Subject: Crawler camera for small sewers

Hello,

We inspect town sewers under contract and need a pipe inspection crawler camera: a self-driven carriage that takes a lit colour camera down the pipe on a cable. We expect to take 200 a year. It is a premium product; our crews pay for a machine that comes back out of the pipe every time.

Our pipes have bores of 150, 200, 250 and 300 mm, and a run keeps one bore from manhole to manhole. The camera should sit within 5 mm of the pipe's centre in each. It must look at any point round the wall without having to unwind, and turn at least 120 degrees to either side of straight ahead. Joints are often stepped by 5 mm.

One person lowers it down the manhole on a hook, so it should weigh no more than 10 kg and be no longer than 650 mm ready for a 150 mm pipe. The lifting points must hold 170 N. Crews also lean on the camera: allow 100 N. In the pipe it should make 25 m/min while pulling 40 N of cable.

You must use our cable drum: 150 m, six cores (48 V supply on 1.5 mm² cores, a CAN pair, a video pair), with a plug held by an M28 x 1.5 nut. Steady draw at the crawler is limited to 78 W. A stuck crawler is hauled out by this cable with up to 2,200 N, and 200 N sideways at bends.

Pipes flood, and the air carries ammonia and grit. We need IP68.

Our builder has a general machine shop with assembly and test benches, and buys in castings, mouldings, sheet metal, heat treatment, surface finishing and electronics from local suppliers.

Regards,
Operations, sewer inspection

# The design

**What a 150 mm pipe leaves room for**

The smallest bore sets the cross-section, and the cable sets the loads. Everything must pass a 150 mm circle with the camera on its axis, yet the machine must survive being dragged out backwards at 2.2 kN.

First, what it runs on. Tracks about 50 mm out from the middle would meet a wall that slopes at asin(51/75) = 43 degrees, so a flat belt runs on its edge. Wheels with a bevelled tyre sit on that slope. I take six, 86 mm across and 20 mm wide, at a pitch of 92 mm: when one axle is on a stepped joint, the other two still push. Four would leave only one. Width over the wheels is 122 mm. In the 150 mm pipe the tyres touch about 57 mm out, and the axles lie 12.8 mm below the pipe's centre.

Between the wheels there is room for a hull 68 mm wide. I mill it from 6061 aluminium and nickel-plate it. At 200 a year a casting would need a pattern and still have every bearing seat and seal face machined. A separate 6 mm plate takes the scraping and leaves 8 mm under the belly.

**Two motors for six wheels**

One motor can't steer, and an operator needs steering to keep the crawler upright. Six motors don't fit: a suitable 22 mm gearmotor is 82 mm long, and the bay is 46 mm wide. So two 20 W motors lie lengthwise, side by side, and each turns its rear axle through a 15:30 bevel pair. Three axle gears and two idlers a side, all module 1 with 46 teeth, carry the drive forward. With one idler between neighbours, all wheels turn the same way.

The motor's 240 rpm gives 120 rpm at the wheel, and π x 0.086 x 120 = 32 m/min. In the 150 mm pipe the tyres roll on a radius of about 36 mm, which leaves 27 m/min. The motor's 0.68 N m becomes about 1.2 N m a side after losses, so 2 x 1.2 / 0.043 = 56 N of pull. At the 3 N m peak a tooth carries 3 / 0.023 = 130 N; over a 4.5 mm face that is about 130 / (4.5 x 1 x 0.4) = 72 MPa, easy for case-hardened 16MnCr5.

A worm drive would hold on slopes, but its locked wheels would fight the rescue pull. The 52:1 train can be driven backwards. What the motors then feed back goes into a 10 ohm resistor on the hull's floor, 28 V / 10 ohm = 2.8 A.

Solid stainless hubs put weight low down. The rubber is moulded onto them and keyed by a groove and eight pockets. The axles are of 420 stainless, hardened and ground where the seals run.

**Getting the camera to the centre**

From 150 to 300 mm bore, the pipe's centre rises 87 mm above the axles. A column with that stroke would have to telescope in several stages to fold away. A motorised lift adds a drive and a seal for something that never changes during a run. I use a parallelogram set by hand: a flat stainless arm, 126 mm between pivots, with a link above it that keeps the camera level. A sprung latch finds notches at 2, 17, 32, 47 and 62 degrees. The camera's axis then stands 13.4, 45.8, 75.8, 101.1 and 120.3 mm above the axles. The four bores want 12.8, 45.2, 73.3 and 100.1 mm.

A hand's 100 N on the head's tip is worst at 17 degrees, since at 2 degrees the head's carrier rests on a rubber buffer. The link then pulls 100 x (244 + 120) / 12.6 = 2.9 kN, which is 103 MPa in its eyes. The latch sees 100 N x 0.12 m = 12 N m, about 14 with the head's weight. Its two teeth, 2.44 mm thick and 3 mm wide, take some 430 N each, about 150 MPa in bending at the root; the latch is 7075. The latch rides on the carrier's spine and hooks under ledges in its flanks, so the spine takes the reaction and the rods only guide.

**A head that turns without end**

A cable that winds up would limit the turning, so a six-way slip ring sits in the end of a fixed stem, and the barrel turns round it on two 6802 bearings. A small 100 rpm gearmotor rides in the barrel and its 18-tooth pinion walks round a fixed 66-tooth gear: 100 x 18/66 = 27 rpm, or 164 degrees a second. The fixed gear is clamped by a disc spring and slips at 0.6 N m, so a knock can't overload the gearhead. The drive offers 0.1 N m steadily and 0.4 at its peak; the drag of the two seals decides whether that is ample.

Pan uses a worm and a 30-tooth bronze wheel. At 200 rpm that is 40 degrees a second, with about 0.015 x 30 x 0.4 = 0.18 N m. The lead angle of 4.8 degrees lies below the friction angle at a coefficient of 0.1, so it holds without a brake. A stop pin ends the travel at 135 degrees each way and gives the zero. Lamps flank a sapphire window.

**Hauling it home by the cable**

The cable leaves the hull through a neck that pitches up 90 degrees for the manhole and a tail block that yaws 30 degrees each way. Four 6 mm hardened pins carry the pull and leave the middle free for the cable. The plug sits 7 mm below the neck's axis, so even when the tail has lifted into line with the pull, the lower yaw pin takes about 1.5 kN of the 2.2: 1,500 x 2.95 / 21.2 = 210 MPa in bending. Two 5 mm stop pins take the side pull as a couple, 200 x 81 / 15.8 = 1.03 kN each.

**Power, water and wires**

The cable's loop is 2 x 150 x 0.0175 / 1.5 = 3.5 ohm. At 3.6 A, 35 V arrive, or 127 W, enough for a 24 V rail of 5 A if the converter loses no more than 7 W. The return core lifts the crawler's ground by 6.3 V, so the CAN transceivers must work with a large common-mode voltage. One board converts, with a thermal pad into the floor; one controls; a round one serves the head.

Hull and head are filled with dry gas at up to 0.7 bar, and pressure sensors show a leak. On the deck that is 0.07 x 176 x 51 = 630 N, or 63 N for each of ten M3 screws. Each axle has two lip seals back to back, one against gas and one against water, behind an acetal grit shield. The flexing cables pass compression glands and cross the pivots on their axes, so their length hardly changes.

The axles go in from the sides with their gears, and covers close them. Motors and boards drop in from above, then the deck with the lift's base, to which arm and link are pinned. The camera unplugs after one screw, and each wheel comes off with one screw.

**Against the brief**

- Centring: met; the worst is 2.5 mm, in the 250 mm bore.
- Endless rotation and 120 degrees of pan: met in travel, with 135. Whether the roll drive's 0.1 N m is ample against its seals is to be tested.
- Mass: met by estimate, about 8 kg of 10, but the front support has still to be added.
- Length: met, 578 mm folded, of 650.
- Speed: 27 m/min at the motors' rated speed in the 150 mm pipe, the slowest, against 25. That the tyres slip less than 7% isn't shown; if they slip more, the gearhead must be faster.
- Pull of 40 N: the drives give 56 N, but the tyres need a friction of 40/78 = 0.51 on a flat floor. To be tested on slime. Rolling and seal drag, which eat into the 56 N, must be measured.
- Steps of 5 mm: 8 mm clears them; climbing under load is to be tested.
- Draw: 2 x 24 x 1.2 + 12 = 70 W, about 73 with converter loss, against 78. Not shown until that loss is measured.
- 100 N on the camera: missed. The link's eyes and the latch stay below half their yield. A hand on the tip puts 100 x 115 / 10.5 = 1.1 kN on the front head bearing, about its static rating, so that must grow. On its wheels the crawler tips forward sooner: 100 N x 227 mm ahead of the front axle is more than 78 N x 92 mm behind it, with the weight taken at the middle axle. It therefore needs a support further forward, which holds for a hand anywhere on the head and folds clear of the steps in the pipe. The folded head's tip is 227 mm ahead of the front axle, so the foot must stand more than (100 x 227 - 78 x 92) / 178 = 87 mm ahead of it. How the support folds, locks and is held by the hull's nose has still to be worked out. A full-speed bump on the raised camera may reach 42 N m, which brings the short latch teeth near yield; they must be wider before that is tested.
- 170 N on the lifting bows: to be tested. Taken as a straight 48 mm beam with free ends, a 3 mm bronze wire would see 385 MPa; its arch and riveted ends lower that. For a load hung over a manhole that margin is too thin, so the wire is 4 mm thick: 385 x 27/64 = 162 MPa, at the cost of larger holes in the arm. A hook in one bow alone doubles that, so the bronze's temper must be specified.
- 2.2 kN and 200 N: pins and screws hold; the socket's two M4 screws see 2,200 / (2 x 8.8) = 125 MPa of 450. A side pull on the swung tail brings the hull's ears close to yield, and the yaw track leaves only 1.3 mm behind the neck's lower bush, so both need more metal before the coupling's pull test.
- IP68, light in the 300 mm pipe, and surges on the camera's contacts, which lie bare when it is unplugged: to be tested, once the buyer has named IP68's depth and duration. The port plugs and relief valve stand in the ammonia. It cracks stressed brass, so both are of stainless steel; the valve may cost more.
- Cable drum: the socket has the M28 x 1.5 thread and six pins; their layout must be checked against the buyer's plug.
- Making: whether the builder can cut gears and grind axles is to be asked.
- Cost: not costed.

The price I accept is that lift height can't be changed inside the pipe.

The front support isn't in the model that follows, and I won't release the crawler without it.

design.py (build123d, millimetres) builds the pieces and their assembly, and ends with product, the parts list, where each made piece names the folder of its shop programs. Its other words: bodies: what moves as one, the first standing still; joins: how the copies of a body hold; joints: a tree, each at 0 in the pose drawn; stops: copies that meet at the end of a range; loops: pins that close a linkage; couples: gears, screws, belts and cables; rolls: how it runs on the floor; springs: their two ends; cables: drawn only; order: each copy with the way it comes from, and how far; show: about six seconds of the product at work; along: threaded on before the wire is fixed; yearly: how many are made in a year; spec: the ratings, loads, sizes and flows of such a product; drives: what moves each axis; tools: tool points with their payload. Part 1 of 4:

FILE: design.py
"""Six-wheel pipe inspection crawler with a hand-set lift and a pan-and-rotate camera."""
from math import acos, asin, atan, atan2, cos, degrees, hypot, pi, radians, sin, sqrt, tan

from build123d import *


# ---- Threads, pins and seals
PITCH = {1.6: 0.35, 2: 0.4, 2.5: 0.45, 3: 0.5, 4: 0.7, 5: 0.8, 6: 1.0}  # ISO 261 coarse
CLEAR = {1.6: 1.8, 2: 2.2, 2.5: 2.7, 3: 3.4, 4: 4.5, 5: 5.5}
HEAD = {1.6: 3, 2: 3.8, 2.5: 4.5, 3: 5.5, 4: 7, 5: 8.5}  # ISO 4762
KEY = {1.6: 1.5, 2: 1.5, 2.5: 2, 3: 2.5, 4: 3, 5: 4}
LEAD_IN, PRESS, BEARING_FIT, GLUE_GAP = 0.3, 0.02, 0.01, 0.06  # holes for pins are PRESS under size; seats of ball bearings are BEARING_FIT under (N7) or over (H7)
BUSH_FIT, BUSH_OVER = 0.01, 0.03  # wrapped bushes to ISO 3547 take an H7 seat, bring their own oversize, and run on h6 pins
CORD, GROOVE_W, GROOVE_DEPTH = 1.5, 2, 1.2  # seal cord, squeezed by a fifth
CABLE_D, BUSH_L, BUSH_SQUEEZE = 4, 4, 0.5  # jacketed cable and the rubber bush of its gland
GLAND_M, GLAND_PITCH, GLAND_THREAD, GLAND_DEPTH, GLAND_WAY, GLAND_NOSE = 8, 1, 5, 8.5, 4.5, 1.5  # M8 x 1 compression glands
GLAND_BORE, GLAND_TIP = GLAND_M - GLAND_PITCH, GLAND_DEPTH - BUSH_L + BUSH_SQUEEZE
KEY_PIN, KEYWAY_W, KEYWAY_L = 2, 2.05, 1.5  # the camera's key pin, and the keyways of the contact inserts
BEZEL_GASKET, GASKET_STOP = 1.25, 4.6  # flat gasket before it is squeezed, and the bosses that stop it at four fifths
SMALL_GLAND = 9.6, 1.2  # bore and depth for an O-ring 7.8 x 1 on an 8 mm shank
CHECK_D, CHECK_L = 2.5, 5  # check valves behind the two fill ports
BOARD_T = 1.6
SIDES = (-1, 1)

# ---- Wheels
WHEEL_D, WHEEL_W, WHEEL_IN, AXLE_PITCH = 86, 20, 41, 92
AXLE_Z = WHEEL_D / 2
AXLES = (-AXLE_PITCH, 0, AXLE_PITCH)
RIBS, RIB_ANGLE, TYRE_CREST = 24, 9.5, 2.5
HUB_RIM = [(35, 0), (35, 3), (26, 16), (24.5, 16), (24.5, 18), (26, 18), (26, 19.3)]  # the rubber fills a groove behind the outer lip
TYRE_KEYS, TYRE_KEY_D, TYRE_KEY_R, TYRE_KEY_Z = 8, 4.8, 30.5, 7.5  # and pockets that carry its torque
TYRE_KEY_SPOTS = [(TYRE_KEY_R * cos(2 * pi * k / TYRE_KEYS), TYRE_KEY_R * sin(2 * pi * k / TYRE_KEYS)) for k in range(TYRE_KEYS)]
HUB_DISH, HUB_WELL, HUB_WELL_R, HUB_SLOT, HUB_SLOT_L, HUB_BORE, HUB_SEAT = 7, 9.5, 14, 3.5, 17, 15.5, 17
HUB_PROFILE = [(31.5, 0), *HUB_RIM, (23.5, WHEEL_W), (5.75, WHEEL_W), (5.25, 19.5), (5.25, HUB_SEAT), (2.75, HUB_SEAT), (2.75, HUB_BORE), (4, HUB_BORE), (4, HUB_WELL), (HUB_WELL_R, HUB_WELL),
               (HUB_WELL_R, HUB_DISH + LEAD_IN), (HUB_WELL_R + LEAD_IN, HUB_DISH), (27, HUB_DISH)]

# ---- Chassis, drawn from the middle axle
HULL_Y, HULL_Z, NOSE_X, STERN_X, HULL_BEVEL, NOSE_BEVEL = 34, 29, -127, 124, 13, 5
BAY_X0, BAY_X1, BAY_Y, BAY_FLOOR, BAY_R, BAY_LEDGE = -57, 114, 23, -19, 8.5, 2
SLOT_Y, SLOT_END, SLOT_R = 13, -64, 5
NOSE_STEPS = [(-119, -3), (-112, 4)]
REST_X, REST_D, REST_DEPTH, REST_PROUD = -104, 10, 3, 1.5  # rubber buffer under the folded carrier
PORT_Y, PORT_Z, PORT_CROSS_X = 14, -8.5, -112
GALLERY = PORT_CROSS_X - NOSE_X + 2
EAR_Y, EAR_END = 17, 150
DECK_T, DECK_X0, DECK_BEVEL, PAD_X0, PAD_T = 4, -92, 2.5, 66, 6
DECK_SCREWS = [(-74 + k * AXLE_PITCH / 2, s * 29.5) for s in SIDES for k in range(5)]
COVER_T, COVER_X, COVER_CORNER = 4, 122, 8
SKID_X, SKID_Y, SKID_T, SKID_BEVEL, SKID_SEAT, SKID_THREAD = (-89, 111), 32, 6, 4, 3, 5.8  # the plate under the belly
SKID_SCREWS = [(x, s * 26) for s in SIDES for x in (-34, 56)]
BRAKE_X, BRAKE_T = 20, 5  # the brake resistor lies on the bay's floor under the motors, and sheds its heat into the hull

# ---- Wheel drives
GEAR_M, GEAR_TEETH, GEAR_W, GEAR_BOSS, GEAR_HEX, GEAR_HEX_R = 1, 46, 4.5, 0.3, 9, 0.6
HOUSING_FLANGE_R, HOUSING_FLANGE_T, HOUSING_RING = 16, 1.2, 27
IDLERS = (-AXLE_PITCH / 2, AXLE_PITCH / 2)
IDLER_PIN_D, IDLER_PIN_L, IDLER_PIN_SEATED, IDLER_BUSH_D = 6, 10, 4.7, 8
GEAR_XS = sorted(AXLES + IDLERS)
POCKET_R, POCKET_FLOOR, SEAL_R = 24.6, 28.5, 26.7
WAIST_SCREW_Z, END_SCREW = 24, 22.3
WAISTS = [(a + b) / 2 for a, b in zip(GEAR_XS, GEAR_XS[1:])]
COVER_SCREWS = [(x, s * WAIST_SCREW_Z) for x in WAISTS for s in SIDES] + [(e * (AXLE_PITCH + END_SCREW), s * END_SCREW) for e in SIDES for s in SIDES]
COVER_DOWELS = [(e * 30, -26) for e in SIDES]
INNER_BEARING_Y, BEARING_W = 23.8, 5
GEAR_Y = INNER_BEARING_Y + BEARING_W
COLLAR_Y = GEAR_Y + GEAR_BOSS + GEAR_W
OUTER_BEARING_Y = COLLAR_Y + 0.8
SEAL_Y = OUTER_BEARING_Y + BEARING_W + 1
END_FLOAT, SEAL_W, TRACK_R = 0.25, 4, 4.98  # the seals' track is under the size of the bearing that passes over it
SHIELD_Y, AXLE_FLATS, FLAT_RUN_OUT = 43, 8, 3.175  # the radius of a quarter-inch ball mill
FLATS_Y, AXLE_SHOULDER, AXLE_END = WHEEL_IN + HUB_WELL, WHEEL_IN + HUB_WELL + HUB_SLOT, WHEEL_IN + HUB_BORE
BEVEL_TEETH, BEVEL_FACE, BEVEL_NOSE_Y, DRIVE_FLAT = (15, 30), 5, 15.8, 3.2
MOTOR_Y, MOTOR_X, MOTOR_D, MOTOR_L, GEARHEAD_L, MOTOR_PCD = 11.5, 64.5, 22, 82, 26, 17
MOTOR_SCREWS = [(a * MOTOR_PCD / 2 * sin(pi / 4), b * MOTOR_PCD / 2 * sin(pi / 4)) for a in SIDES for b in SIDES]
MOUNT_T, MOUNT_WEB, MOUNT_FOOT, MOUNT_SCREW_XS = 11, 4, 30, (16, 25)
FLOOR_SCREW_XS = [BRAKE_X, *(MOTOR_X + x for x in MOUNT_SCREW_XS)]
PINION_BEARING = 12, 18, 4  # bearing 6701 on each pinion's hub
PINION_SHOULDER = AXLE_PITCH - MOTOR_X - MOUNT_T
TRAY_Y, TRAY_H, TRAY_WALL, TRAY_FLOOR, TRAY_SCREW_X = 14, 9, 1.5, 1.2, 73.2
POST_SHORT, POST_LONG, POST_XS, POST_Y = 6, 25, (-51, -25), 17.5
CONVERTER_Z = BAY_FLOOR + POST_SHORT
CONTROLLER_Z = CONVERTER_Z + BOARD_T + POST_LONG
POSTS = [(x, s * POST_Y) for x in POST_XS for s in SIDES]
CONTROLLER_SCREWS = POSTS[2:] + [(MOTOR_X + MOUNT_WEB / 2, s * MOTOR_Y) for s in SIDES]
CONVERTER_X, CONTROLLER_X, BOARD_W = (-55.5, -21), (-29, 70.5), 43
FEED_PLUG, RAIL_PLUG = (-38, 16), (-38, -17)  # sockets on the converter board
THERMAL_PAD = 28, 25, 7  # before the converter board squeezes it to the height of its posts
SUPPLY_PLUG, BRAKE_PLUG, TETHER_PLUG, ARM_PLUG = (-24.5, 0), (8, 16.5), (58, -10), (58, 9)  # sockets on the controller board
MOTOR_PLUGS = [(-10, s * 15.5) for s in SIDES]

# ---- Lift: a parallelogram of arm and link
PIVOT_X, PIVOT_Z, ARM_L, LINK_AT = 51, 81, 126, (7, 11)
ARM_ANGLE, ARM_LOW, ARM_STEP, NOTCHES = 47, 2, 15, 5
ARM_HIGH = ARM_LOW + (NOTCHES - 1) * ARM_STEP
ARM_W, ARM_T, ARM_FORK, ARM_YOKE, YOKE_Y = 48, 7, 10, 16, 12.5
LUG_IN, LUG_OUT, EYE_R, SIDE_PLAY = 4.2, 8.2, 4.5, 0.2
SECTOR_R, SECTOR_PIN, NOTCH_W, NOTCH_DEPTH = 17, 11, 2.6, 1.5
DUCT = [(-6, 0), (-13, 0), (-29, 8), (-91, 8), (-107, 0), (-114, 0)]  # cable channel in the arm
DUCT_W, DUCT_FLOOR, DUCT_COVER_T, DUCT_SEAT = 5, -2.2, 2.66, 3.6
DUCT_SCREWS, DRAIN_AT, DRAIN_D = [(x, -4) for x in (-28, -38, -88, -98)], (-63, -4), 11
FLUTE_YS, ARM_FLUTE_W, ARM_FLUTE_DEPTH = (-16.5, 16.5), 4.8, 0.4  # two shallow grooves along the arm's underside
BOW_X, BOW_Y, BOW_D, BOW_KNEE, BOW_TURN, BOW_R = -72, 19, 4, 6, 65, 49
BOW_HEAD, BOW_HEAD_T, BOW_SEAT = 5.5, 1.5, 1.9  # the legs pass through the arm and are riveted over in counterbores
BOW_LEG, BOW_TAIL = ARM_T - BOW_SEAT, BOW_HEAD_T * (BOW_HEAD / BOW_D) ** 2
BOW_HALF = BOW_KNEE * (1 - cos(radians(BOW_TURN))) + BOW_R * cos(radians(BOW_TURN))
BASE_Y, BASE_TOP, BASE_X0, BASE_X1, BASE_SLOT = 22, 13, 12, 63, 13
BASE_FOOT = AXLE_Z + HULL_Z + DECK_T - PIVOT_Z
BASE_SCREWS, BASE_SEAT = [(x, s * 15) for x in (24, 54) for s in SIDES], 2
WELL_X, WELL_L, WELL_W, BASE_PORT_X = 35, 20, 9, 37
# the carrier is drawn from the arm's upper pivot
PLATE_X0, PLATE_X1, PLATE_Y, PLATE_TOP, PLATE_FOOT, SOCKET_Y = -78, -70, 24, 11, -45, 13
KEEL_Y, KEEL_TOP, KEEL_Z, KEEL_END, SPINE_TOP, HEEL_Z, CARRIER_FORK = 12, -7.5, -28, -22, 10, -19, -8
KEEL_BEVEL, KEEL_STEP_X, KEEL_STEP = 2.5, -27, 0.5
CAMERA_DROP, CARRIER_PORT_X, WIRE_WAY, WIRE_WAY_W = 29, -58, 6.8, 9
PLATE_OUTLINE = [(SOCKET_Y, PLATE_FOOT, 3), (SOCKET_Y, -18, 5), (PLATE_Y, -7), (PLATE_Y, PLATE_TOP, 3)]
ROD_Y, ROD_Z, ROD_D, ROD_L, ROD_BUSH_D, ROD_BUSH_L = 16.5, 0.5, 8, 60, 10, 20
LATCH_X0, LATCH_TOP, LATCH_FOOT, LATCH_TRAVEL = -39, 14, -6.8, 3.5
LATCH_X1, LATCH_STOP = -SECTOR_R - 0.3, LATCH_X0 - LATCH_TRAVEL
# the latch rides on the spine and hooks under a ledge on each side of it, so the rods only guide; it is dropped in LATCH_ENTRY behind its place
HOOK_L, HOOK_T, HOOK_Y, LATCH_PLAY, LATCH_ENTRY = 7, 2.5, 6.9, 0.1, 8
HOOK_X, HOOK_TOP = LATCH_X1 - HOOK_L, LATCH_FOOT + HOOK_T
GRIP_X, GRIP_R, GRIP_DEPTH = -27, 5, 1.2
SPRING_D, SPRING_WIRE, SPRING_FREE = 13, 1.2, 36
SPRING_FITTED = LATCH_X0 - PLATE_X1
SOCKET_T, SOCKET_FLANGE, SOCKET_TOP, SOCKET_SEAT, CONTACT_R, CONTACT_GAP = 10, 2.5, 37, 2.6, 3, 0.5
BOSS_D, BOSS_L, INSERT_D = 19, 5.5, 15  # the socket goes on in a boss, which a bonded contact insert closes
SOCKET_SCREWS = [(s * 9.3, y) for s in SIDES for y in (-12, 33)]
FOLDED_KEEL = PIVOT_Z + ARM_L * sin(radians(ARM_LOW)) + KEEL_Z - AXLE_Z

# ---- Camera: stations along its axis from the socket's face; y is up
STEM_D, STEM_PLUG, STEM_LAND, STEM_JOURNAL, STEM_BORE, STEM_WIRES, STEM_SEAT, STEM_END = 14, 12, 17, 15, 8, 4, 12, 62.5
KEY_AT, KEY_SEATED, KEY_L, KEY_SLOT, STEM_SEAL = -1.8, 2.8, 5, 3.2, -8.1  # the key pin enters its slot 2 before the contacts touch
# the lock screw's cone bears on the far flank of a dimple under the plug: at 2.5 N m it clamps the plug in its bore and draws the shoulder home
LOCK_AT, LOCK_D, LOCK_L, LOCK_TIP, DIMPLE_D, DIMPLE_OFF = -4, 5, 10, 1, 4, 0.3
CONE_AT, CONE_L, CONE_SCREW, CONE_FLOOR = 12.5, 45, 13.5, 17  # the cone's screws stand a little aft, clear of the barrel's neck
CONE_SCREW_ANGLES = (60, 180, 300)
BARREL_AT, FORK_AT, BARREL_R = 30, 99, 42
BARREL_SEAL_W, PILOT_R = 3, 35  # two opposed seals, and the bore that centres the roll plate
FLUTES, FLUTE_FLOOR, FLUTE_W, FLUTE_R, FLUTE_END, FLUTE_PHASE = 8, 40.3, 8, 5, 63, 8
HEAD_BEARINGS = (38.5, 49)
LAND_END, LAND_CONE, ABUTMENT_L = 36, 2.2, 2  # a full cone leads the seals' lips from journal to land, to ISO 6194; a ring on it backs the rear bearing
FIXED_GEAR_AT = HEAD_BEARINGS[1] + BEARING_W + 0.1
FINE_M, FIXED_TEETH, PINION_TEETH, FINE_W = 0.5, 66, 18, 4
ROLL_X = FINE_M * (FIXED_TEETH + PINION_TEETH) / 2
HEAD_THREAD, SPIGOT_L, THREAD_L = 76, 11, 4.5  # M76 x 1
# the fork is drawn from its seam
FORK_FLOOR, GAP_Z, GAP_Y, PAN_Z, CHEEK_Y, CHEEK_Z = -1.5, 4.5, 18.2, 31.5, 29, 14.5
GAP_R = 6.35  # the radius of a half-inch ball mill
GAP_BEVEL = 0.8
DOME_Z, DOME_R, DOME_ROUND = 29, 36, 28
CHEEK_SCREWS, CHEEK_SEAT, CHEEK_RING = [(s * x, z) for x, z in ((7.5, 41.5), (16.5, 18.5)) for s in SIDES], 31, 18
CHEEK_PROUD, WEAR_BOSS_D, CROWN_R = 1, 11, 16  # a wear boss on the lower cover, a low crown on the upper
# the module is the crawler's bumper, so it turns in plain bushes; each also closes the gland of its seal
TRUNNION_D, CHEEK_HOLE, PAN_BUSH_D, PAN_BUSH_L, PAN_BUSH_Y, PAN_FLOAT, PAN_POCKET = 8, 8.1, 11, 2.5, 20.3, 0.05, 17
PAN_SEAL_Y, PAN_THRUST_Y = PAN_BUSH_Y - SMALL_GLAND[1], PAN_BUSH_Y + PAN_BUSH_L
WORM_TEETH, WORM_D, WORM_WHEEL_W, WORM_Y, WORM_BORE = 30, 6, 3, 24.3, 7.5
WORM_LEAD, WORM_ANGLE = pi * FINE_M, degrees(asin(FINE_M / WORM_D))
WORM_WHEEL_R = FINE_M * WORM_TEETH / 2 / cos(radians(WORM_ANGLE))
WORM_X = -(WORM_D / 2 + WORM_WHEEL_R)
WORM_AT, WORM_L, WORM_THREAD, WORM_SCREW, WORM_SOCKET = FORK_FLOOR + 0.1, 37.3, 27.5, 5, 9.5
PAN_PLATE_T, PAN_PLATE_SCREW, ROLL_PLATE_T = 1.52, 9, 1.52
PAN_TANGENT = degrees(atan2(-WORM_Y, WORM_X)) + 90
PILLAR_R, PILLAR_ANGLES, PILLARS = 30, (70, 135, 290), (18, 12)
PILLAR_SPOTS = [(PILLAR_R * cos(radians(a)), PILLAR_R * sin(radians(a))) for a in PILLAR_ANGLES]
HEAD_BOARD_Z = FORK_FLOOR - PILLARS[0] - BOARD_T
ROLL_PLATE_Z = HEAD_BOARD_Z - PILLARS[1]
HEAD_BOARD_R = 33.7
RING_PLUG, MODULE_PLUG, ROLL_PLUG, PAN_PLUG = (-23.3, 0), (-4, 27.5), (21, 13), (8, -19)  # sockets on the camera board
RING_NOTCH_X, RING_NOTCH_Y, GROMMET_BORE, GROMMET_HOLE = -28.5, 8, 15, 18  # the slip ring's plug passes the grommet and goes in from the board's rim
WIRE_SHAFT = (-6, WORM_Y + 1)  # wires to the hollow trunnion
FILL_ANGLE, FILL_Z, FILL_SEAT, FILL_WAY, VENT_X, VENT_SCREW, VENT_THREAD = 45, 8, 36, 28.8, 30, 7, 3.7
MICRO_W, MICRO_H, MICRO_GEARS, MICRO_CAN, MICRO_BACK, MICRO_ENCODER = 12, 10, 9, 15, 32, 12  # N20 gear motor
MICRO_SHAFT, MICRO_FLAT, MICRO_SHAFT_L, MICRO_BOSS, MICRO_BOSS_H, MICRO_APART = 3, 2.5, 10, 4, 0.8, 9
MICRO_SCREW = MICRO_APART / 2
# the optical module is drawn from the pan axis, looking along z
PAN_ANGLE, PAN_RANGE = 50, 135
PAN_STOP_R, PAN_STOP_L, PAN_STOP_PROUD = 7.3, 4, 1.6  # stop pin in the upper cheek
MODULE_R, MODULE_Y, MODULE_FACE, MODULE_FLOOR, ROOM_X, ROOM_Y, TRUNNION_SCREW_Y = 26.5, 18, 8, -10, 13, 12.5, 14.6
BEZEL_Z, BEZEL_FACE, BEZEL_X, BEZEL_WING, BEZEL_SEAT = 9, 23, 23.5, 11, 13.5
BEZEL_SCREWS = [(a * 16.5, b * 14) for a in SIDES for b in SIDES]
WINDOW_D, WINDOW_T, WINDOW_SEAT, LENS_BORE = 20.8, 1.4, 2.6, 15
CLAMP_T, CLAMP_Y, CLAMP_SCREW = 0.91, 13.2, 6.8
LAMP_W, LAMP_H, LAMP_DEPTH, LAMP_BOARD_T, LAMP_WIRE, LAMP_FEED, LAMP_RELIEF = 9.4, 18, 4.6, 0.8, 3, -6, 6.8
LAMP_GLASS_T, LAMP_SEAT, LAMP_POTTING = 2, 2.3, 4.5  # the panes lie below the bezel's face
LAMP_SCREW = 1.6  # in the middle of each lamp: it presses the board into heat-conducting adhesive on the bezel
SENSOR_SCREWS = [(s * 9, s * 9) for s in SIDES]

# ---- Tail coupling
TAIL_X, TAIL_Z, NECK_L, NECK_Y, NECK_Z, KNUCKLE_R = 139, 60, 38, 9, 8.5, 11.5
TAIL_PITCH, TAIL_YAW = 90, 30
YAW_STOP_R, YAW_STOP_D, YAW_STOP_L, YAW_TRACK = 7.9, 5, 16, 4.5  # two opposed pins take a side pull as a couple
TROUGH_END, TROUGH_FLOOR = 23, -6.5  # the cable bows out here as the tail folds, and so keeps its length
TAIL_PIN_L, TAIL_PIN_IN = 14, 3
# the tail block is drawn from its upright pin
JAW_Z, BLOCK_X0, BLOCK_X1, BLOCK_Y, BLOCK_FOOT, BLOCK_WING = NECK_Z + SIDE_PLAY, 17, 60, 13, -25, 28
CAP_Y, CAP_TOP, CAP_BEVEL, CAP_SEAT = 14, 25, 10, 13
CAP_SCREWS, TAIL_PORT_X = [(x, s * 9) for x in (23, 51) for s in SIDES], 37
TETHER_Z, TETHER_SCREW_Y, CHAMBER_D, FLANGE_T, TETHER_L = -7, 21, 18, 4, 21
TETHER_PIN_R = 4
CHAMBER_END = BLOCK_X0 + GLAND_DEPTH + 3
BLOCK_PORTS = [((TAIL_PORT_X, s * (BLOCK_Y + BLOCK_WING) / 2, BLOCK_FOOT + (BLOCK_WING - BLOCK_Y) / 2), (0, s, -1)) for s in SIDES]
CAP_PORTS = [((TAIL_PORT_X, s * (CAP_Y - CAP_BEVEL / 2), CAP_TOP - CAP_BEVEL / 2), (0, s, 1)) for s in SIDES]
BLOCK_GALLERY, CAP_GALLERY = 18, 12.1
PLUG_HEAD, PLUG_L, PORT_THREAD, RELIEF = 9.4, 9, 10.5, 1.3  # M6 plugs
VALVE_D, VALVE_H, VALVE_M, VALVE_L, VALVE_THREAD = 14, 3.8, 5, 6.3, 6.6  # M5 caps
VALVE_CORE = VALVE_M - PITCH[VALVE_M]
PLUG_CONE = (PLUG_HEAD - 6) / 2

UP, DOWN, FORE, AFT = (0, 0, 1), (0, 0, -1), (-1, 0, 0), (1, 0, 0)
STANDING, HANGING = (Align.CENTER, Align.CENTER, Align.MIN), (Align.CENTER, Align.CENTER, Align.MAX)


# ---- Sketches and features that many pieces use
def polar(r, angle):
    return r * cos(radians(angle)), r * sin(radians(angle))


def facing(at, way, x_dir=None):
    return Location(Plane(origin=at, x_dir=x_dir, z_dir=way))


def mirrored(half):
    """An outline that is symmetric about its second axis, from its right half."""
    return half + [(-p[0], *p[1:]) for p in reversed(half)]


def outline(plane, points):
    """A polygon; a third number rounds that corner."""
    with BuildSketch(plane) as sketch:
        Polygon(*[p[:2] for p in points], align=None)
        for x, y, r in (p for p in points if len(p) > 2):
            fillet(sketch.vertices().sort_by_distance((x, y, 0))[0], r)
    return sketch.sketch


def window(plane, x0, x1, half, r):
    return outline(plane, [(x0, -half, r), (x1, -half, r), (x1, half, r), (x0, half, r)])


def turn(profile):
    revolve(outline(Plane.XZ, profile), Axis.Z)


def holes(spots, into, *steps):
    """Stepped holes: (diameter, depth) from the mouth inward, or (diameter, depth, diameter there) for a taper."""
    points, top = [(0, 0, 0)], 0
    for d, depth, *end in steps:
        points += [p for p in ((d / 2, 0, top), ((end or [d])[0] / 2, 0, depth)) if p != points[-1]]
        top = depth
    cutter = Solid.revolve(Face(Wire.make_polygon(points + [(0, 0, top)] * bool(points[-1][0]))), 360, Axis.Z)
    add([cutter.moved(facing(spot, into)) for spot in spots], mode=Mode.SUBTRACT)


def tapped(d, depth):
    return (d, depth), (d - PITCH[d], depth + 2 * PITCH[d])


def seat(d, depth):
    return (d + 2 * LEAD_IN, LEAD_IN, d), (d, depth)


def gland(depth):
    """Thread for the gland screw, and the conical seat on which it squeezes the bush round the cable."""
    return (GLAND_M, GLAND_THREAD), (GLAND_BORE, GLAND_DEPTH), (GLAND_BORE, GLAND_DEPTH + 0.75, GLAND_WAY), (GLAND_WAY, depth)


def keyway(z, bore, depth):
    """Clocks a contact insert in its seat."""
    with BuildSketch(Pos(0, bore / 2, z)) as way:
        SlotOverall(2.2, KEYWAY_W, 90)
    extrude(way.sketch, depth, mode=Mode.SUBTRACT)


def port(depth):
    """M6 port with a 90 degree seat for a flush plug."""
    return (PLUG_HEAD, PLUG_CONE, 6), (6, PORT_THREAD), (5, depth), (5, depth + 1.5, 0)


def flank(module, teeth, backlash, pitch_r, radii):
    """Half the angle that a 20 degree involute tooth spans at each radius."""
    base, involute = pitch_r * cos(radians(20)), lambda a: tan(a) - a
    return [degrees((pi * module / 2 - backlash) / (2 * pitch_r) + involute(radians(20)) - involute(acos(min(base / r, 1)))) for r in radii]


def gear_outline(plane, module, teeth, backlash, pitch_r=None, tip=0):
    pitch_r = pitch_r or module * teeth / 2
    radii = (pitch_r - 1.25 * module, pitch_r, pitch_r + module * (1 + tip))
    halves, step = flank(module, teeth, backlash, pitch_r, radii), 360 / teeth
    edges = []
    for k in range(teeth):
        rise, fall = ([polar(r, k * step + s * h) for r, h in zip(radii, halves)] for s in SIDES)
        edges += [Edge.make_three_point_arc(*rise), Edge.make_line(rise[2], fall[2]), Edge.make_three_point_arc(*fall[::-1]), Edge.make_line(fall[0], polar(radii[0], (k + 1) * step - halves[0]))]
    return plane * Face(Wire(edges))


def hexagon(plane, across, *corner):
    return outline(plane, [(*polar(across / sqrt(3), 60 * k), *corner) for k in range(6)])


def ring_groove(place, bore):
    """Face groove for an O-ring of that bore, cut along the z of its place."""
    with BuildSketch(place) as ring:
        Circle((bore + CORD + GROOVE_W) / 2)
        Circle((bore + CORD - GROOVE_W) / 2, mode=Mode.SUBTRACT)
    extrude(ring.sketch, GROOVE_DEPTH, mode=Mode.SUBTRACT)


def cover_seal_path(r=SEAL_R):
    """The line round the five gears that passes inside the cover screws."""
    reach, slant = hypot(AXLE_PITCH / 4, WAIST_SCREW_Z), degrees(atan2(WAIST_SCREW_Z, AXLE_PITCH / 4))
    dx, dy = polar(r, slant)
    edges = [Edge.make_three_point_arc((e * (AXLE_PITCH - dx), dy), (e * (AXLE_PITCH + r), 0), (e * (AXLE_PITCH - dx), -dy)) for e in SIDES]
    for s in SIDES:
        edges += [Edge.make_three_point_arc((x - dx, s * dy), (x, s * r), (x + dx, s * dy)) for x in GEAR_XS[1:-1]]
        edges += [Edge.make_three_point_arc((a + dx, s * dy), (w, s * (WAIST_SCREW_Z - reach + r)), (b - dx, s * dy)) for a, w, b in zip(GEAR_XS, WAISTS, GEAR_XS[1:])]
    return Wire.combine(edges)[0]


def deck_seal_path(wider=0):
    out = 2.3 + wider
    return window(Plane.XY, BAY_X0 - out, BAY_X1 + out, BAY_Y + out, BAY_R + out).face().outer_wire()


def base_seal_path(wider=0):
    with BuildSketch() as sketch:
        SlotOverall(WELL_L + 6 + 2 * wider, WELL_W + 6 + 2 * wider)
    return sketch.face().outer_wire()


def socket_seal_path(wider=0):
    """Round the socket's boss and the wire way above it."""
    with BuildSketch() as sketch:
        Circle(BOSS_D / 2 + 1.5 + wider)
        with Locations((0, CAMERA_DROP / 2)):
            SlotCenterToCenter(CAMERA_DROP, 12 + 2 * wider, 90)
        fillet([v for v in sketch.vertices() if 1 < v.Y < CAMERA_DROP / 2], 4 - wider)
    return sketch.face().outer_wire()


# ---- Hull
def make_chassis():
    front, back = NOSE_X + HULL_BEVEL, STERN_X - HULL_BEVEL
    knee, pin_z = HULL_Z - HULL_BEVEL, TAIL_Z - AXLE_Z
    with BuildPart() as chassis:
        extrude(outline(Plane.XZ, [(NOSE_X, -knee), (front, -HULL_Z), (back, -HULL_Z), (STERN_X, -knee), (STERN_X, HULL_Z), (front, HULL_Z), (NOSE_X, knee)]), HULL_Y, both=True)
        for s in SIDES:
            extrude(outline(Plane.XY, [(NOSE_X, s * (HULL_Y - NOSE_BEVEL)), (NOSE_X + NOSE_BEVEL, s * HULL_Y), (NOSE_X, s * HULL_Y)]), HULL_Z, both=True, mode=Mode.SUBTRACT)
        # ears for the tail's neck; the ledge between them is its stop
        extrude(outline(Plane.XZ, [(STERN_X, -knee), (EAR_END, 3), (EAR_END, HULL_Z, EAR_END - TAIL_X), (STERN_X, HULL_Z)]), EAR_Y, both=True)
        extrude(window(Plane.XY.offset(pin_z - NECK_Z), STERN_X, EAR_END + 10, NECK_Y + SIDE_PLAY, 3.3), HULL_Z, mode=Mode.SUBTRACT)
        # the folded carrier rests on a buffer in the top step of the nose slot
        for end, floor in (*NOSE_STEPS, (SLOT_END, FOLDED_KEEL - REST_PROUD)):
            extrude(window(Plane.XY.offset(floor), NOSE_X - 10, end, SLOT_Y, SLOT_R), 2 * HULL_Z, mode=Mode.SUBTRACT)
        holes([(REST_X, 0, FOLDED_KEEL - REST_PROUD)], DOWN, (REST_D, REST_DEPTH))
        # the motor mount is pushed up to a ledge in the floor, which sets the mesh of the bevel gears
        for end, floor in ((BAY_X1, BAY_FLOOR + BAY_LEDGE), (MOTOR_X + MOUNT_FOOT, BAY_FLOOR)):
            extrude(window(Plane.XY.offset(floor), BAY_X0, end, BAY_Y, BAY_R), 2 * HULL_Z, mode=Mode.SUBTRACT)
        extrude(Pos(0, 0, HULL_Z) * Face(deck_seal_path(GROOVE_W / 2), [deck_seal_path(-GROOVE_W / 2)]), GROOVE_DEPTH, DOWN, mode=Mode.SUBTRACT)
        for s in SIDES:
            with BuildSketch(Plane.XZ.offset(-s * HULL_Y)):
                with Locations([(x, 0) for x in GEAR_XS]):
                    Circle(POCKET_R)
            extrude(amount=s * (HULL_Y - POCKET_FLOOR), mode=Mode.SUBTRACT)
            inward, wall = (0, -s, 0), POCKET_FLOOR - BAY_Y
            holes([(x, s * POCKET_FLOOR, 0) for x in AXLES], inward, *seat(16 + BEARING_FIT, POCKET_FLOOR - INNER_BEARING_Y), (13, wall + 0.5))  # bearing 688
            holes([(x, s * POCKET_FLOOR, 0) for x in IDLERS], inward, *seat(IDLER_PIN_D - PRESS, wall + 1))
            holes([(x, s * HULL_Y, z) for x, z in COVER_SCREWS], inward, *tapped(3, 6.8))
            holes([(x, s * HULL_Y, z) for x, z in COVER_DOWELS], inward, *seat(3 - PRESS, 5.5))
            holes([(PORT_CROSS_X, s * POCKET_FLOOR, PORT_Z)], inward, (CHECK_D - PRESS, POCKET_FLOOR - PORT_Y))
            holes([(0, s * POCKET_FLOOR, 16)], inward, (3, wall + 1))  # lets the fill gas into the bay
            holes([(TAIL_X, s * EAR_Y, pin_z)], inward, *seat(6 - PRESS, EAR_Y))
        holes([(x, y, HULL_Z) for x, y in DECK_SCREWS], DOWN, *tapped(3, 6.8))
        holes([(x, y, BAY_FLOOR) for x, y in POSTS], DOWN, *tapped(2.5, 6.7))
        holes([(x, 0, BAY_FLOOR) for x in FLOOR_SCREW_XS], DOWN, *tapped(3, 6.8))
        holes([(x, y, -HULL_Z) for x, y in SKID_SCREWS], UP, *tapped(3, SKID_THREAD))
        holes([(NOSE_X, PORT_Y, PORT_Z)], AFT, (VALVE_M, VALVE_THREAD), (VALVE_CORE, GALLERY), (VALVE_CORE, GALLERY + 1.3, 0))  # gas goes in here
        holes([(NOSE_X, -PORT_Y, PORT_Z)], AFT, *port(GALLERY))  # greases the left gears, and lets the gas out before the hull is opened
        holes([(STERN_X, 0, pin_z)], FORE, *gland(STERN_X - BAY_X1 + 1))
    return chassis.part


def make_gear_cover():
    with BuildPart() as cover:
        extrude(outline(Plane.XY, mirrored([(COVER_X - COVER_CORNER, -HULL_Z), (COVER_X, COVER_CORNER - HULL_Z), (COVER_X, HULL_Z - COVER_CORNER), (COVER_X - COVER_CORNER, HULL_Z)])), COVER_T)
        chamfer(cover.edges().group_by(Axis.Z)[-1], 0.7)
        extrude(Face(cover_seal_path(SEAL_R + GROOVE_W / 2), [cover_seal_path(SEAL_R - GROOVE_W / 2)]), GROOVE_DEPTH, UP, mode=Mode.SUBTRACT)
        holes([(x, 0, 0) for x in AXLES], UP, (2 * HOUSING_FLANGE_R + 0.4, HOUSING_FLANGE_T), (24, COVER_T))
        for x in AXLES:
            ring_groove(Pos(x, 0, HOUSING_FLANGE_T), HOUSING_RING)
        holes([(x, y, COVER_T) for x, y in COVER_SCREWS], DOWN, (6.72, 1.66, CLEAR[3]), (CLEAR[3], COVER_T))
        holes([(x, y, 0) for x, y in COVER_DOWELS], UP, *seat(3.03, COVER_T))
    return cover.part


def make_deck():
    with BuildPart() as deck:
        extrude(outline(Plane.XY, [(DECK_X0, -HULL_Y), (STERN_X, -HULL_Y), (STERN_X, HULL_Y), (DECK_X0, HULL_Y)]), DECK_T)
        chamfer(deck.edges().group_by(Axis.Z)[-1], DECK_BEVEL)
        extrude(window(Plane.XY, NOSE_X, SLOT_END, SLOT_Y, SLOT_R), DECK_T, mode=Mode.SUBTRACT)
        extrude(window(Plane.XY, PAD_X0, BAY_X1 - 0.1, BAY_Y - 0.1, BAY_R), -PAD_T)  # pilots in the bay and takes the arm's screws
        well = Pos(PIVOT_X + WELL_X, 0, DECK_T)
        extrude(well * Face(base_seal_path(GROOVE_W / 2), [base_seal_path(-GROOVE_W / 2)]), GROOVE_DEPTH, DOWN, mode=Mode.SUBTRACT)
        with BuildSketch(well):
            SlotOverall(WELL_L, WELL_W)
        extrude(amount=-DECK_T - PAD_T, mode=Mode.SUBTRACT)
        holes([(x, y, DECK_T) for x, y in DECK_SCREWS], DOWN, (6.2, 2), (CLEAR[3], DECK_T))
        holes([(PIVOT_X + x, y, DECK_T) for x, y in BASE_SCREWS], DOWN, *tapped(4, 6.1))
    return deck.part


def make_skid_plate():
    with BuildPart() as plate:
        extrude(outline(Plane.XY, [(SKID_X[0], -SKID_Y), (SKID_X[1], -SKID_Y), (SKID_X[1], SKID_Y), (SKID_X[0], SKID_Y)]), -SKID_T)
        chamfer(plate.edges().group_by(Axis.Z)[0], SKID_BEVEL)
        holes([(x, y, -SKID_T) for x, y in SKID_SCREWS], UP, (6.2, SKID_SEAT), (CLEAR[3], SKID_T))
    return plate.part


# ---- Wheel drives
HOUSING_L = SEAL_Y + 2 * SEAL_W + 0.2 - HULL_Y
HOUSING_SEAT, HOUSING_BORE = OUTER_BEARING_Y + BEARING_W + END_FLOAT - HULL_Y, 19 + 2 * BEARING_FIT  # the outer ring slides in it, also once the housing is pressed in
HOUSING_PROFILE = [(9.8, 0), (HOUSING_FLANGE_R, 0), (HOUSING_FLANGE_R, HOUSING_FLANGE_T), (12.015, HOUSING_FLANGE_T), (12.015, 4.2), (11.8, 5), (11.8, HOUSING_L - 0.4), (11.4, HOUSING_L), (9.8, HOUSING_L), (9.5, HOUSING_L - 0.5),
                   (9.5, SEAL_Y - HULL_Y), (8.2, SEAL_Y - HULL_Y), (8.2, HOUSING_SEAT), (HOUSING_BORE / 2, HOUSING_SEAT), (HOUSING_BORE / 2, LEAD_IN)]  # bearing 6800; two seals 10 x 19 x 4, back to back


def make_bearing_housing():
    with BuildPart() as housing:
        turn(HOUSING_PROFILE)
    return housing.part


AXLE_START = INNER_BEARING_Y + 0.1
GRIND_RELIEF = 0.8  # the wheel runs out in a groove at each shoulder
INNER_JOURNAL, OUTER_JOURNAL = (4.004, AXLE_START + LEAD_IN, GEAR_Y + 0.1 - GRIND_RELIEF), (5.004, OUTER_BEARING_Y + GRIND_RELIEF, OUTER_BEARING_Y + BEARING_W)  # k5: radius, from, to
SEAL_TRACK = TRACK_R, OUTER_JOURNAL[2], AXLE_SHOULDER - 1.7  # hardened and ground; a 30 degree cone leads the lips on


def axle_profile(driven, stock=0):
    """Drawn from the gear's inner face, outward. stock: what is left on journals and track for the grinder."""
    flange = BEVEL_NOSE_Y - 0.05
    inner, outer, track = ([(round(r, 1) + stock if stock else r, y) for y in ends] for r, *ends in (INNER_JOURNAL, OUTER_JOURNAL, SEAL_TRACK))
    start = [(0, flange - 2), (3.7, flange - 2), (3.99, flange - 1.7), (3.99, flange - 0.8), (3, flange - 0.8), (3, flange), (3.99, flange), (3.99, AXLE_START)] if driven else [(0, AXLE_START), (3.7, AXLE_START)]
    middle = [(3.85, inner[1][1]), (3.85, GEAR_Y + 0.1), (5.05, GEAR_Y + 0.1), (5.05, COLLAR_Y), (6.2, COLLAR_Y), (6.2, OUTER_BEARING_Y), (4.85, OUTER_BEARING_Y), (4.85, outer[0][1])]
    end = [(3.985, AXLE_SHOULDER), (3.985, AXLE_END - LEAD_IN), (3.7, AXLE_END), (0, AXLE_END)]
    return [(r, y - GEAR_Y) for r, y in dict.fromkeys(start + inner + middle + outer + track + end)]


def make_axle(driven=False):
    with BuildPart() as axle:
        turn(axle_profile(driven))
        with BuildSketch():
            Circle(7)
            add(hexagon(Plane.XY, GEAR_HEX - 0.12), mode=Mode.SUBTRACT)
        extrude(amount=COLLAR_Y - GEAR_Y, mode=Mode.SUBTRACT)
        with BuildSketch(Plane.YZ):  # flats for the hub; they run out in a curve, which spares the seals' lips
            with Locations([(s * (AXLE_FLATS / 2 - 0.02 + FLAT_RUN_OUT), FLATS_Y + HUB_SLOT - GEAR_Y) for s in SIDES]):
                SlotCenterToCenter(2 * HUB_SLOT, 2 * FLAT_RUN_OUT, 90)
        extrude(amount=6, both=True, mode=Mode.SUBTRACT)
        holes([(0, 0, AXLE_END - GEAR_Y)], DOWN, *tapped(5, 9.6))
        if driven:
            with Locations((0, DRIVE_FLAT + 2, INNER_BEARING_Y - 0.2 - GEAR_Y)):
                Box(10, 4, 12, align=HANGING, mode=Mode.SUBTRACT)  # drives from the bevel wheel
    return axle.part


def make_drive_axle():
    return make_axle(driven=True)


GEAR_BACKLASH = 0.08


def make_axle_gear():
    with BuildPart() as gear:
        extrude(gear_outline(Plane.XY.offset(GEAR_BOSS), GEAR_M, GEAR_TEETH, GEAR_BACKLASH), GEAR_W)
        Cylinder(6, GEAR_BOSS, align=STANDING)
        extrude(hexagon(Plane.XY, GEAR_HEX, GEAR_HEX_R), GEAR_BOSS + GEAR_W, mode=Mode.SUBTRACT)
    return gear.part


IDLER_L = GEAR_W + 2 * GEAR_BOSS + 0.1


def make_idler():
    with BuildPart() as idler:
        extrude(gear_outline(Plane.XY.offset(GEAR_BOSS + 0.1), GEAR_M, GEAR_TEETH, GEAR_BACKLASH), GEAR_W)
        Cylinder(7, IDLER_L, align=STANDING)
        holes([(0, 0, IDLER_L)], DOWN, *seat(IDLER_BUSH_D + BUSH_FIT, IDLER_L))  # H7, for a sintered bush
    return idler.part


IDLER_PRESSED, IDLER_JOURNAL = IDLER_PIN_D / 2 + 0.004, IDLER_PIN_D / 2 - 0.01  # radii: m6 in the chassis, f7 in the bush
IDLER_PIN_PROFILE = [(0, 0), (IDLER_PIN_D / 2 - LEAD_IN, 0), (IDLER_PRESSED, 2 * LEAD_IN), (IDLER_PRESSED, IDLER_PIN_SEATED), (IDLER_JOURNAL, IDLER_PIN_SEATED),
                     (IDLER_JOURNAL, IDLER_PIN_L - 2 * LEAD_IN), (IDLER_PIN_D / 2 - LEAD_IN, IDLER_PIN_L), (0, IDLER_PIN_L)]


def make_idler_pin():
    with BuildPart() as pin:
        turn(IDLER_PIN_PROFILE)
    return pin.part


def make_motor_mount():
    _, bearing_d, bearing_w = PINION_BEARING
    with BuildPart() as mount:
        extrude(outline(Plane.YZ, mirrored([(BAY_Y - 0.1, BAY_FLOOR, 1), (BAY_Y - 0.1, CONTROLLER_Z, 2)])), MOUNT_T)
        extrude(outline(Plane.YZ, mirrored([(7, BAY_FLOOR), (7, BAY_FLOOR + MOUNT_WEB)])), MOUNT_FOOT)
        holes([(0, s * MOTOR_Y, 0) for s in SIDES], AFT, *seat(12, MOUNT_T))
        holes([(MOUNT_T, s * MOTOR_Y, 0) for s in SIDES], FORE, *seat(bearing_d - BEARING_FIT, bearing_w), (15.5, MOUNT_T - MOUNT_WEB))
        holes([(MOUNT_T, s * MOTOR_Y + y, z) for s in SIDES for y, z in MOTOR_SCREWS], FORE, (4.8, MOUNT_T - MOUNT_WEB), (CLEAR[2.5], MOUNT_T))
        holes([(x, 0, BAY_FLOOR + MOUNT_WEB) for x in MOUNT_SCREW_XS], DOWN, (3.2, MOUNT_WEB))
        holes([(x - MOTOR_X, y, CONTROLLER_Z) for x, y in CONTROLLER_SCREWS[2:]], DOWN, *tapped(2.5, 5.1))
        holes([(TRAY_SCREW_X - MOTOR_X, 0, CONTROLLER_Z)], DOWN, *tapped(2.5, 5.5))
    return mount.part


def make_wire_tray():
    """Closed by the deck's pad, it keeps the leads and their slack off the bevel gears."""
    start, end = CONTROLLER_X[1] + 0.3, BAY_X1 - 0.3
    with BuildPart() as tray:
        extrude(outline(Plane.YZ.offset(start), mirrored([(TRAY_Y, 0), (TRAY_Y, TRAY_H)])), end - start)
        extrude(outline(Plane.YZ.offset(start), mirrored([(TRAY_Y - TRAY_WALL, TRAY_FLOOR, 2), (TRAY_Y - TRAY_WALL, TRAY_H)])), end - start, mode=Mode.SUBTRACT)
        holes([(TRAY_SCREW_X, 0, 0)], UP, (CLEAR[2.5], TRAY_FLOOR))
    return tray.part


def make_hub():
    with BuildPart() as hub:
        turn(HUB_PROFILE)
        with BuildSketch(Plane.XY.offset(HUB_WELL)):
            SlotOverall(HUB_SLOT_L, AXLE_FLATS + 0.04)
        extrude(amount=HUB_SLOT, mode=Mode.SUBTRACT)
        chamfer(hub.faces().filter_by(Plane.XY).sort_by_distance((0, 0, HUB_WELL))[0].inner_wires()[0].edges(), LEAD_IN)
        holes([(x, y, TYRE_KEY_Z) for x, y in TYRE_KEY_SPOTS], UP, (TYRE_KEY_D, WHEEL_W))
    return hub.part


def tyre_section(crest, middle, toe):
    with BuildSketch(Plane.XZ) as section:
        with BuildLine():
            Polyline(toe, (29, HUB_RIM[-1][1]), *HUB_RIM[::-1], (41, 0), crest)
            ThreePointArc(crest, middle, toe)
        make_face()
    return section.sketch


def make_tyre():
    with BuildPart() as rib:
        revolve(tyre_section((WHEEL_D / 2, TYRE_CREST), (40.5, 10.5), (31, 19)), Axis.Z, RIB_ANGLE)
    with BuildPart() as tyre:
        revolve(tyre_section((41.3, TYRE_CREST), (37.5, 10.5), (29.6, 18.2)), Axis.Z)
        with PolarLocations(0, RIBS, -RIB_ANGLE / 2):
            add(rib.part)
        with Locations([(x, y, TYRE_KEY_Z) for x, y in TYRE_KEY_SPOTS]):
            Cylinder(TYRE_KEY_D / 2, 6.5, align=STANDING)
    return tyre.part


SHIELD_L, SHIELD_CUP = FLATS_Y - SHIELD_Y, HULL_Y + HOUSING_L + 0.3 - SHIELD_Y  # pressed into the hub; a greased labyrinth round the bearing housing
SHIELD_PROFILE = [(12.4, 0), (HUB_WELL_R + 0.04, 0), (HUB_WELL_R + 0.04, SHIELD_L - 0.4), (HUB_WELL_R - 0.4, SHIELD_L), (5.3, SHIELD_L), (5.3, SHIELD_CUP), (12.1, SHIELD_CUP), (12.1, LEAD_IN)]


def make_grit_shield():
    with BuildPart() as shield:
        turn(SHIELD_PROFILE)
    return shield.part


VALVE_PROFILE = [(0, -VALVE_L), (2, -VALVE_L), (VALVE_M / 2, 0.5 - VALVE_L), (VALVE_M / 2, -RELIEF), (1.95, -RELIEF), (1.95, 0), (VALVE_D / 2, 0), (VALVE_D / 2, 1), (3.4, VALVE_H, 7), (0, VALVE_H)]
PLUG_PROFILE = [(0, -PLUG_L), (2.4, -PLUG_L), (3, 0.6 - PLUG_L), (3, -PLUG_CONE - RELIEF), (2.3, -PLUG_CONE - RELIEF), (2.3, -PLUG_CONE), (3, -PLUG_CONE), (PLUG_HEAD / 2 - 0.2, -0.2), (PLUG_HEAD / 2 - 0.2, 0), (0, 0)]


def make_valve_cap():
    with BuildPart() as cap:
        turn(VALVE_PROFILE)
        with BuildSketch(Plane.XY.offset(VALVE_H - 1.6)):
            SlotOverall(6.5, 1.7)
        extrude(amount=2, mode=Mode.SUBTRACT)
    return cap.part


GLAND_TOP = 1.5
GLAND_PROFILE = [(2.15, -GLAND_TIP), (3.3, -GLAND_TIP), (3.3, GLAND_NOSE - GLAND_TIP), (GLAND_M / 2, GLAND_NOSE - GLAND_TIP), (GLAND_M / 2, GLAND_TOP - 0.5), (3.5, GLAND_TOP), (2.7, GLAND_TOP), (2.15, 0)]

def make_gland_screw():
    """Squeezes the bush, which seals and grips the cable; its mouth is flared for the bend."""
    with BuildPart() as screw:
        turn(GLAND_PROFILE)
        with Locations((0, 0, GLAND_TOP)):
            Box(GLAND_M + 2, 1.7, 1.2, align=HANGING, mode=Mode.SUBTRACT)  # for a slotted tube key
    return screw.part


def make_port_plug():
    with BuildPart() as plug:
        turn(PLUG_PROFILE)
        with BuildSketch():
            SlotOverall(5.5, 1.7)
        extrude(amount=-1.2, mode=Mode.SUBTRACT)
    return plug.part


# ---- Lift
def lug_outline(plane, rest):
    """Two eyes, on the arm's pivot and on the link's, blended into the points of the body."""
    with BuildSketch(plane) as sketch:
        with Locations((LINK_AT[0] / 2, LINK_AT[1] / 2)):
            SlotCenterToCenter(hypot(*LINK_AT), 2 * EYE_R, degrees(atan2(LINK_AT[1], LINK_AT[0])))
        Polygon(*rest, align=None)
    return sketch.sketch


def pivot_holes():
    for s in SIDES:
        holes([(0, s * LUG_OUT, 0)], (0, -s, 0), *seat(5.5 + BUSH_FIT, LUG_OUT))  # dry bush 4 x 5.5
        holes([(LINK_AT[0], s * LUG_OUT, LINK_AT[1])], (0, -s, 0), *seat(4 - PRESS, LUG_OUT))


def make_arm_base():
    with BuildPart() as base:
        extrude(outline(Plane.XZ, [(BASE_X0, BASE_FOOT), (BASE_X1, BASE_FOOT), (BASE_X1, 2), (47, BASE_TOP), (BASE_X0, BASE_TOP)]), BASE_Y, both=True)
        extrude(outline(Plane.YZ, mirrored([(BASE_Y, BASE_FOOT), (BASE_Y, 2), (BASE_Y - 11, BASE_TOP)])), BASE_X1, mode=Mode.INTERSECT)
        extrude(lug_outline(Plane.XZ, [(0, -EYE_R), (BASE_SLOT, -EYE_R), (BASE_SLOT, BASE_TOP), (LINK_AT[0], BASE_TOP), (0, 0)]), LUG_OUT, both=True)
        with Locations((BASE_SLOT - 15, 0, 0)):
            Box(30, 2 * LUG_IN, 40, mode=Mode.SUBTRACT)
        pivot_holes()
        with BuildSketch(Pos(WELL_X, 0, BASE_FOOT)):
            SlotOverall(WELL_L, WELL_W)
        extrude(amount=10, mode=Mode.SUBTRACT)  # the cable turns down into the hull here
        holes([(BASE_SLOT, 0, 0)], AFT, *gland(WELL_X - BASE_SLOT - 4))
        holes([(x, y, BASE_TOP) for x, y in BASE_SCREWS], DOWN, (7.6, BASE_TOP - BASE_SEAT), (CLEAR[4], BASE_TOP - BASE_FOOT))
        holes([(BASE_PORT_X, 0, BASE_TOP)], DOWN, (VALVE_M, 9))  # damp air leaves here while the hull is filled
    return base.part


def make_arm():
    nose = -ARM_L - SECTOR_R
    with BuildPart() as arm:
        with BuildSketch(Plane.XZ):
            with Locations(((nose + ARM_T / 2) / 2, 0)):
                SlotOverall(ARM_T / 2 - nose, ARM_T)
        extrude(amount=ARM_W / 2, both=True)
        chamfer(arm.edges().group_by(Axis.Y)[0] + arm.edges().group_by(Axis.Y)[-1], 0.8)
        jaw = LUG_OUT + SIDE_PLAY
        extrude(outline(Plane.XY, [(-ARM_FORK, -jaw, 2.5), (2.5, -jaw), (5, -jaw - 1.5), (5, jaw + 1.5), (2.5, jaw), (-ARM_FORK, jaw, 2.5)]), ARM_T, both=True, mode=Mode.SUBTRACT)
        extrude(window(Plane.XY, nose - 10, ARM_YOKE - ARM_L, YOKE_Y, 2.5), ARM_T, both=True, mode=Mode.SUBTRACT)
        with BuildSketch(Plane.XY.offset(DUCT_FLOOR)):
            with BuildLine() as way:
                FilletPolyline(*DUCT, radius=15)
            SlotArc(way.wire(), DUCT_W)
        extrude(amount=ARM_T, mode=Mode.SUBTRACT)
        with BuildSketch(Plane.XY.offset(-ARM_T / 2)):
            with Locations([((ARM_YOKE - ARM_L - ARM_FORK) / 2, y) for y in FLUTE_YS]):
                SlotOverall(ARM_L - ARM_YOKE - ARM_FORK, ARM_FLUTE_W)
        extrude(amount=ARM_FLUTE_DEPTH, mode=Mode.SUBTRACT)
        for s in SIDES:
            holes([(x, s * ARM_W / 2, 0) for x in (0, -ARM_L)], (0, -s, 0), *seat(4 - PRESS, ARM_W / 2 - LUG_OUT))
            holes([(SECTOR_PIN - ARM_L, s * ARM_W / 2, 0)], (0, -s, 0), *seat(3 - PRESS, ARM_W / 2 - LUG_OUT))
        holes([(x, y, -ARM_T / 2) for x, y in DUCT_SCREWS], UP, (5, DUCT_SEAT), (CLEAR[2.5], ARM_T))
        holes([(*DRAIN_AT, -ARM_T / 2)], UP, (DRAIN_D, ARM_T))
        holes([(BOW_X + e * BOW_HALF, s * BOW_Y, -ARM_T / 2) for e in SIDES for s in SIDES], UP, (BOW_HEAD + 0.5, BOW_SEAT), (BOW_D + 0.1, ARM_T))
    return arm.part


def make_duct_cover():
    with BuildPart() as cover:
        extrude(window(Plane.XY, ARM_YOKE + 3 - ARM_L, -ARM_FORK - 6, 13, 3), DUCT_COVER_T)
        holes([(x, y, 0) for x, y in DUCT_SCREWS], UP, (2.5, DUCT_COVER_T))
    return cover.part


def make_index_sector():
    """The latch drops into one of its notches."""
    last, top, thick = ARM_HIGH + 9, ARM_T / 2, YOKE_Y - LUG_OUT - SIDE_PLAY
    start, end = (-sqrt(SECTOR_R**2 - top**2), top), polar(SECTOR_R, 180 + last)
    with BuildPart() as sector:
        with BuildSketch():
            with BuildLine():
                Polyline(end, (7, -top), (SECTOR_PIN + 2.5, -top), (SECTOR_PIN + 2.5, top), start)
                ThreePointArc(start, polar(SECTOR_R, 180 + last / 2), end)
            make_face()
            with PolarLocations(SECTOR_R, NOTCHES, 180 + ARM_LOW, NOTCHES * ARM_STEP):
                RectangleRounded(2 * NOTCH_DEPTH + 2, NOTCH_W, 1, mode=Mode.SUBTRACT)
        extrude(amount=thick / 2, both=True)
        holes([(0, 0, thick / 2)], DOWN, (4, thick))
        holes([(SECTOR_PIN, 0, thick / 2)], DOWN, (3, thick))  # both are ground H6, which is tight on m6 pins
    return sector.part


LINK_BACK = [(0, EYE_R), (-30, 6), (-32, 7.5), (-87, 7.5), (-89, 6), (-92, 6), (-94, 8), (-101, 8), (-104, 5), (-ARM_L, EYE_R)]


def make_link():
    eye = LUG_IN - SIDE_PLAY
    with BuildPart() as link:
        with BuildSketch(Plane.XZ):
            Polygon(*LINK_BACK, (-ARM_L, -EYE_R), (14 - ARM_L, -3), (-14, -3), (0, -EYE_R), align=None)
            with Locations((0, 0), (-ARM_L, 0)):
                Circle(EYE_R)
        extrude(amount=8, both=True)
        for s in SIDES:
            for x0, x1 in ((-9, 10), (-ARM_L - 10, 9 - ARM_L)):
                extrude(outline(Plane.XZ.offset(-s * eye), [(x0, -10), (x1, -10), (x1, 10), (x0, 10)]), -s * 8, mode=Mode.SUBTRACT)
        holes([(x, -eye, 0) for x in (0, -ARM_L)], (0, 1, 0), *seat(5.5 + BUSH_FIT, 2 * eye))
    return link.part


def make_lowering_bow(riveted=True):
    """Of bronze, which doesn't crack in a sewer's ammonia."""
    foot = -BOW_LEG if riveted else -BOW_LEG - BOW_TAIL
    with BuildPart() as bow:
        with BuildLine(Plane.XZ) as path:
            leg = Line((-BOW_HALF, foot), (-BOW_HALF, 0.1))
            knee = JernArc(leg @ 1, leg % 1, BOW_KNEE, -BOW_TURN)
            crown = JernArc(knee @ 1, knee % 1, BOW_R, 2 * BOW_TURN - 180)
            knee = JernArc(crown @ 1, crown % 1, BOW_KNEE, -BOW_TURN)
            Line(knee @ 1, (BOW_HALF, foot))
        with BuildSketch(Pos(-BOW_HALF, 0, foot)):
            Circle(BOW_D / 2)
        sweep(path=path.wire())
        if riveted:
            with Locations([(e * BOW_HALF, 0, foot) for e in SIDES]):
                Cylinder(BOW_HEAD / 2, BOW_HEAD_T, align=HANGING)
    return bow.part


HOOK_WAY_X = HOOK_X - LATCH_TRAVEL - 2, HOOK_X + LATCH_ENTRY - 0.4, LATCH_X1 + LATCH_ENTRY + 0.4  # end of the groove, and both sides of the way down to it
HOOK_WAY_Y, HOOK_WAY_R, LEDGE_Z = HOOK_Y - SIDE_PLAY, 1.6, HOOK_TOP + LATCH_PLAY
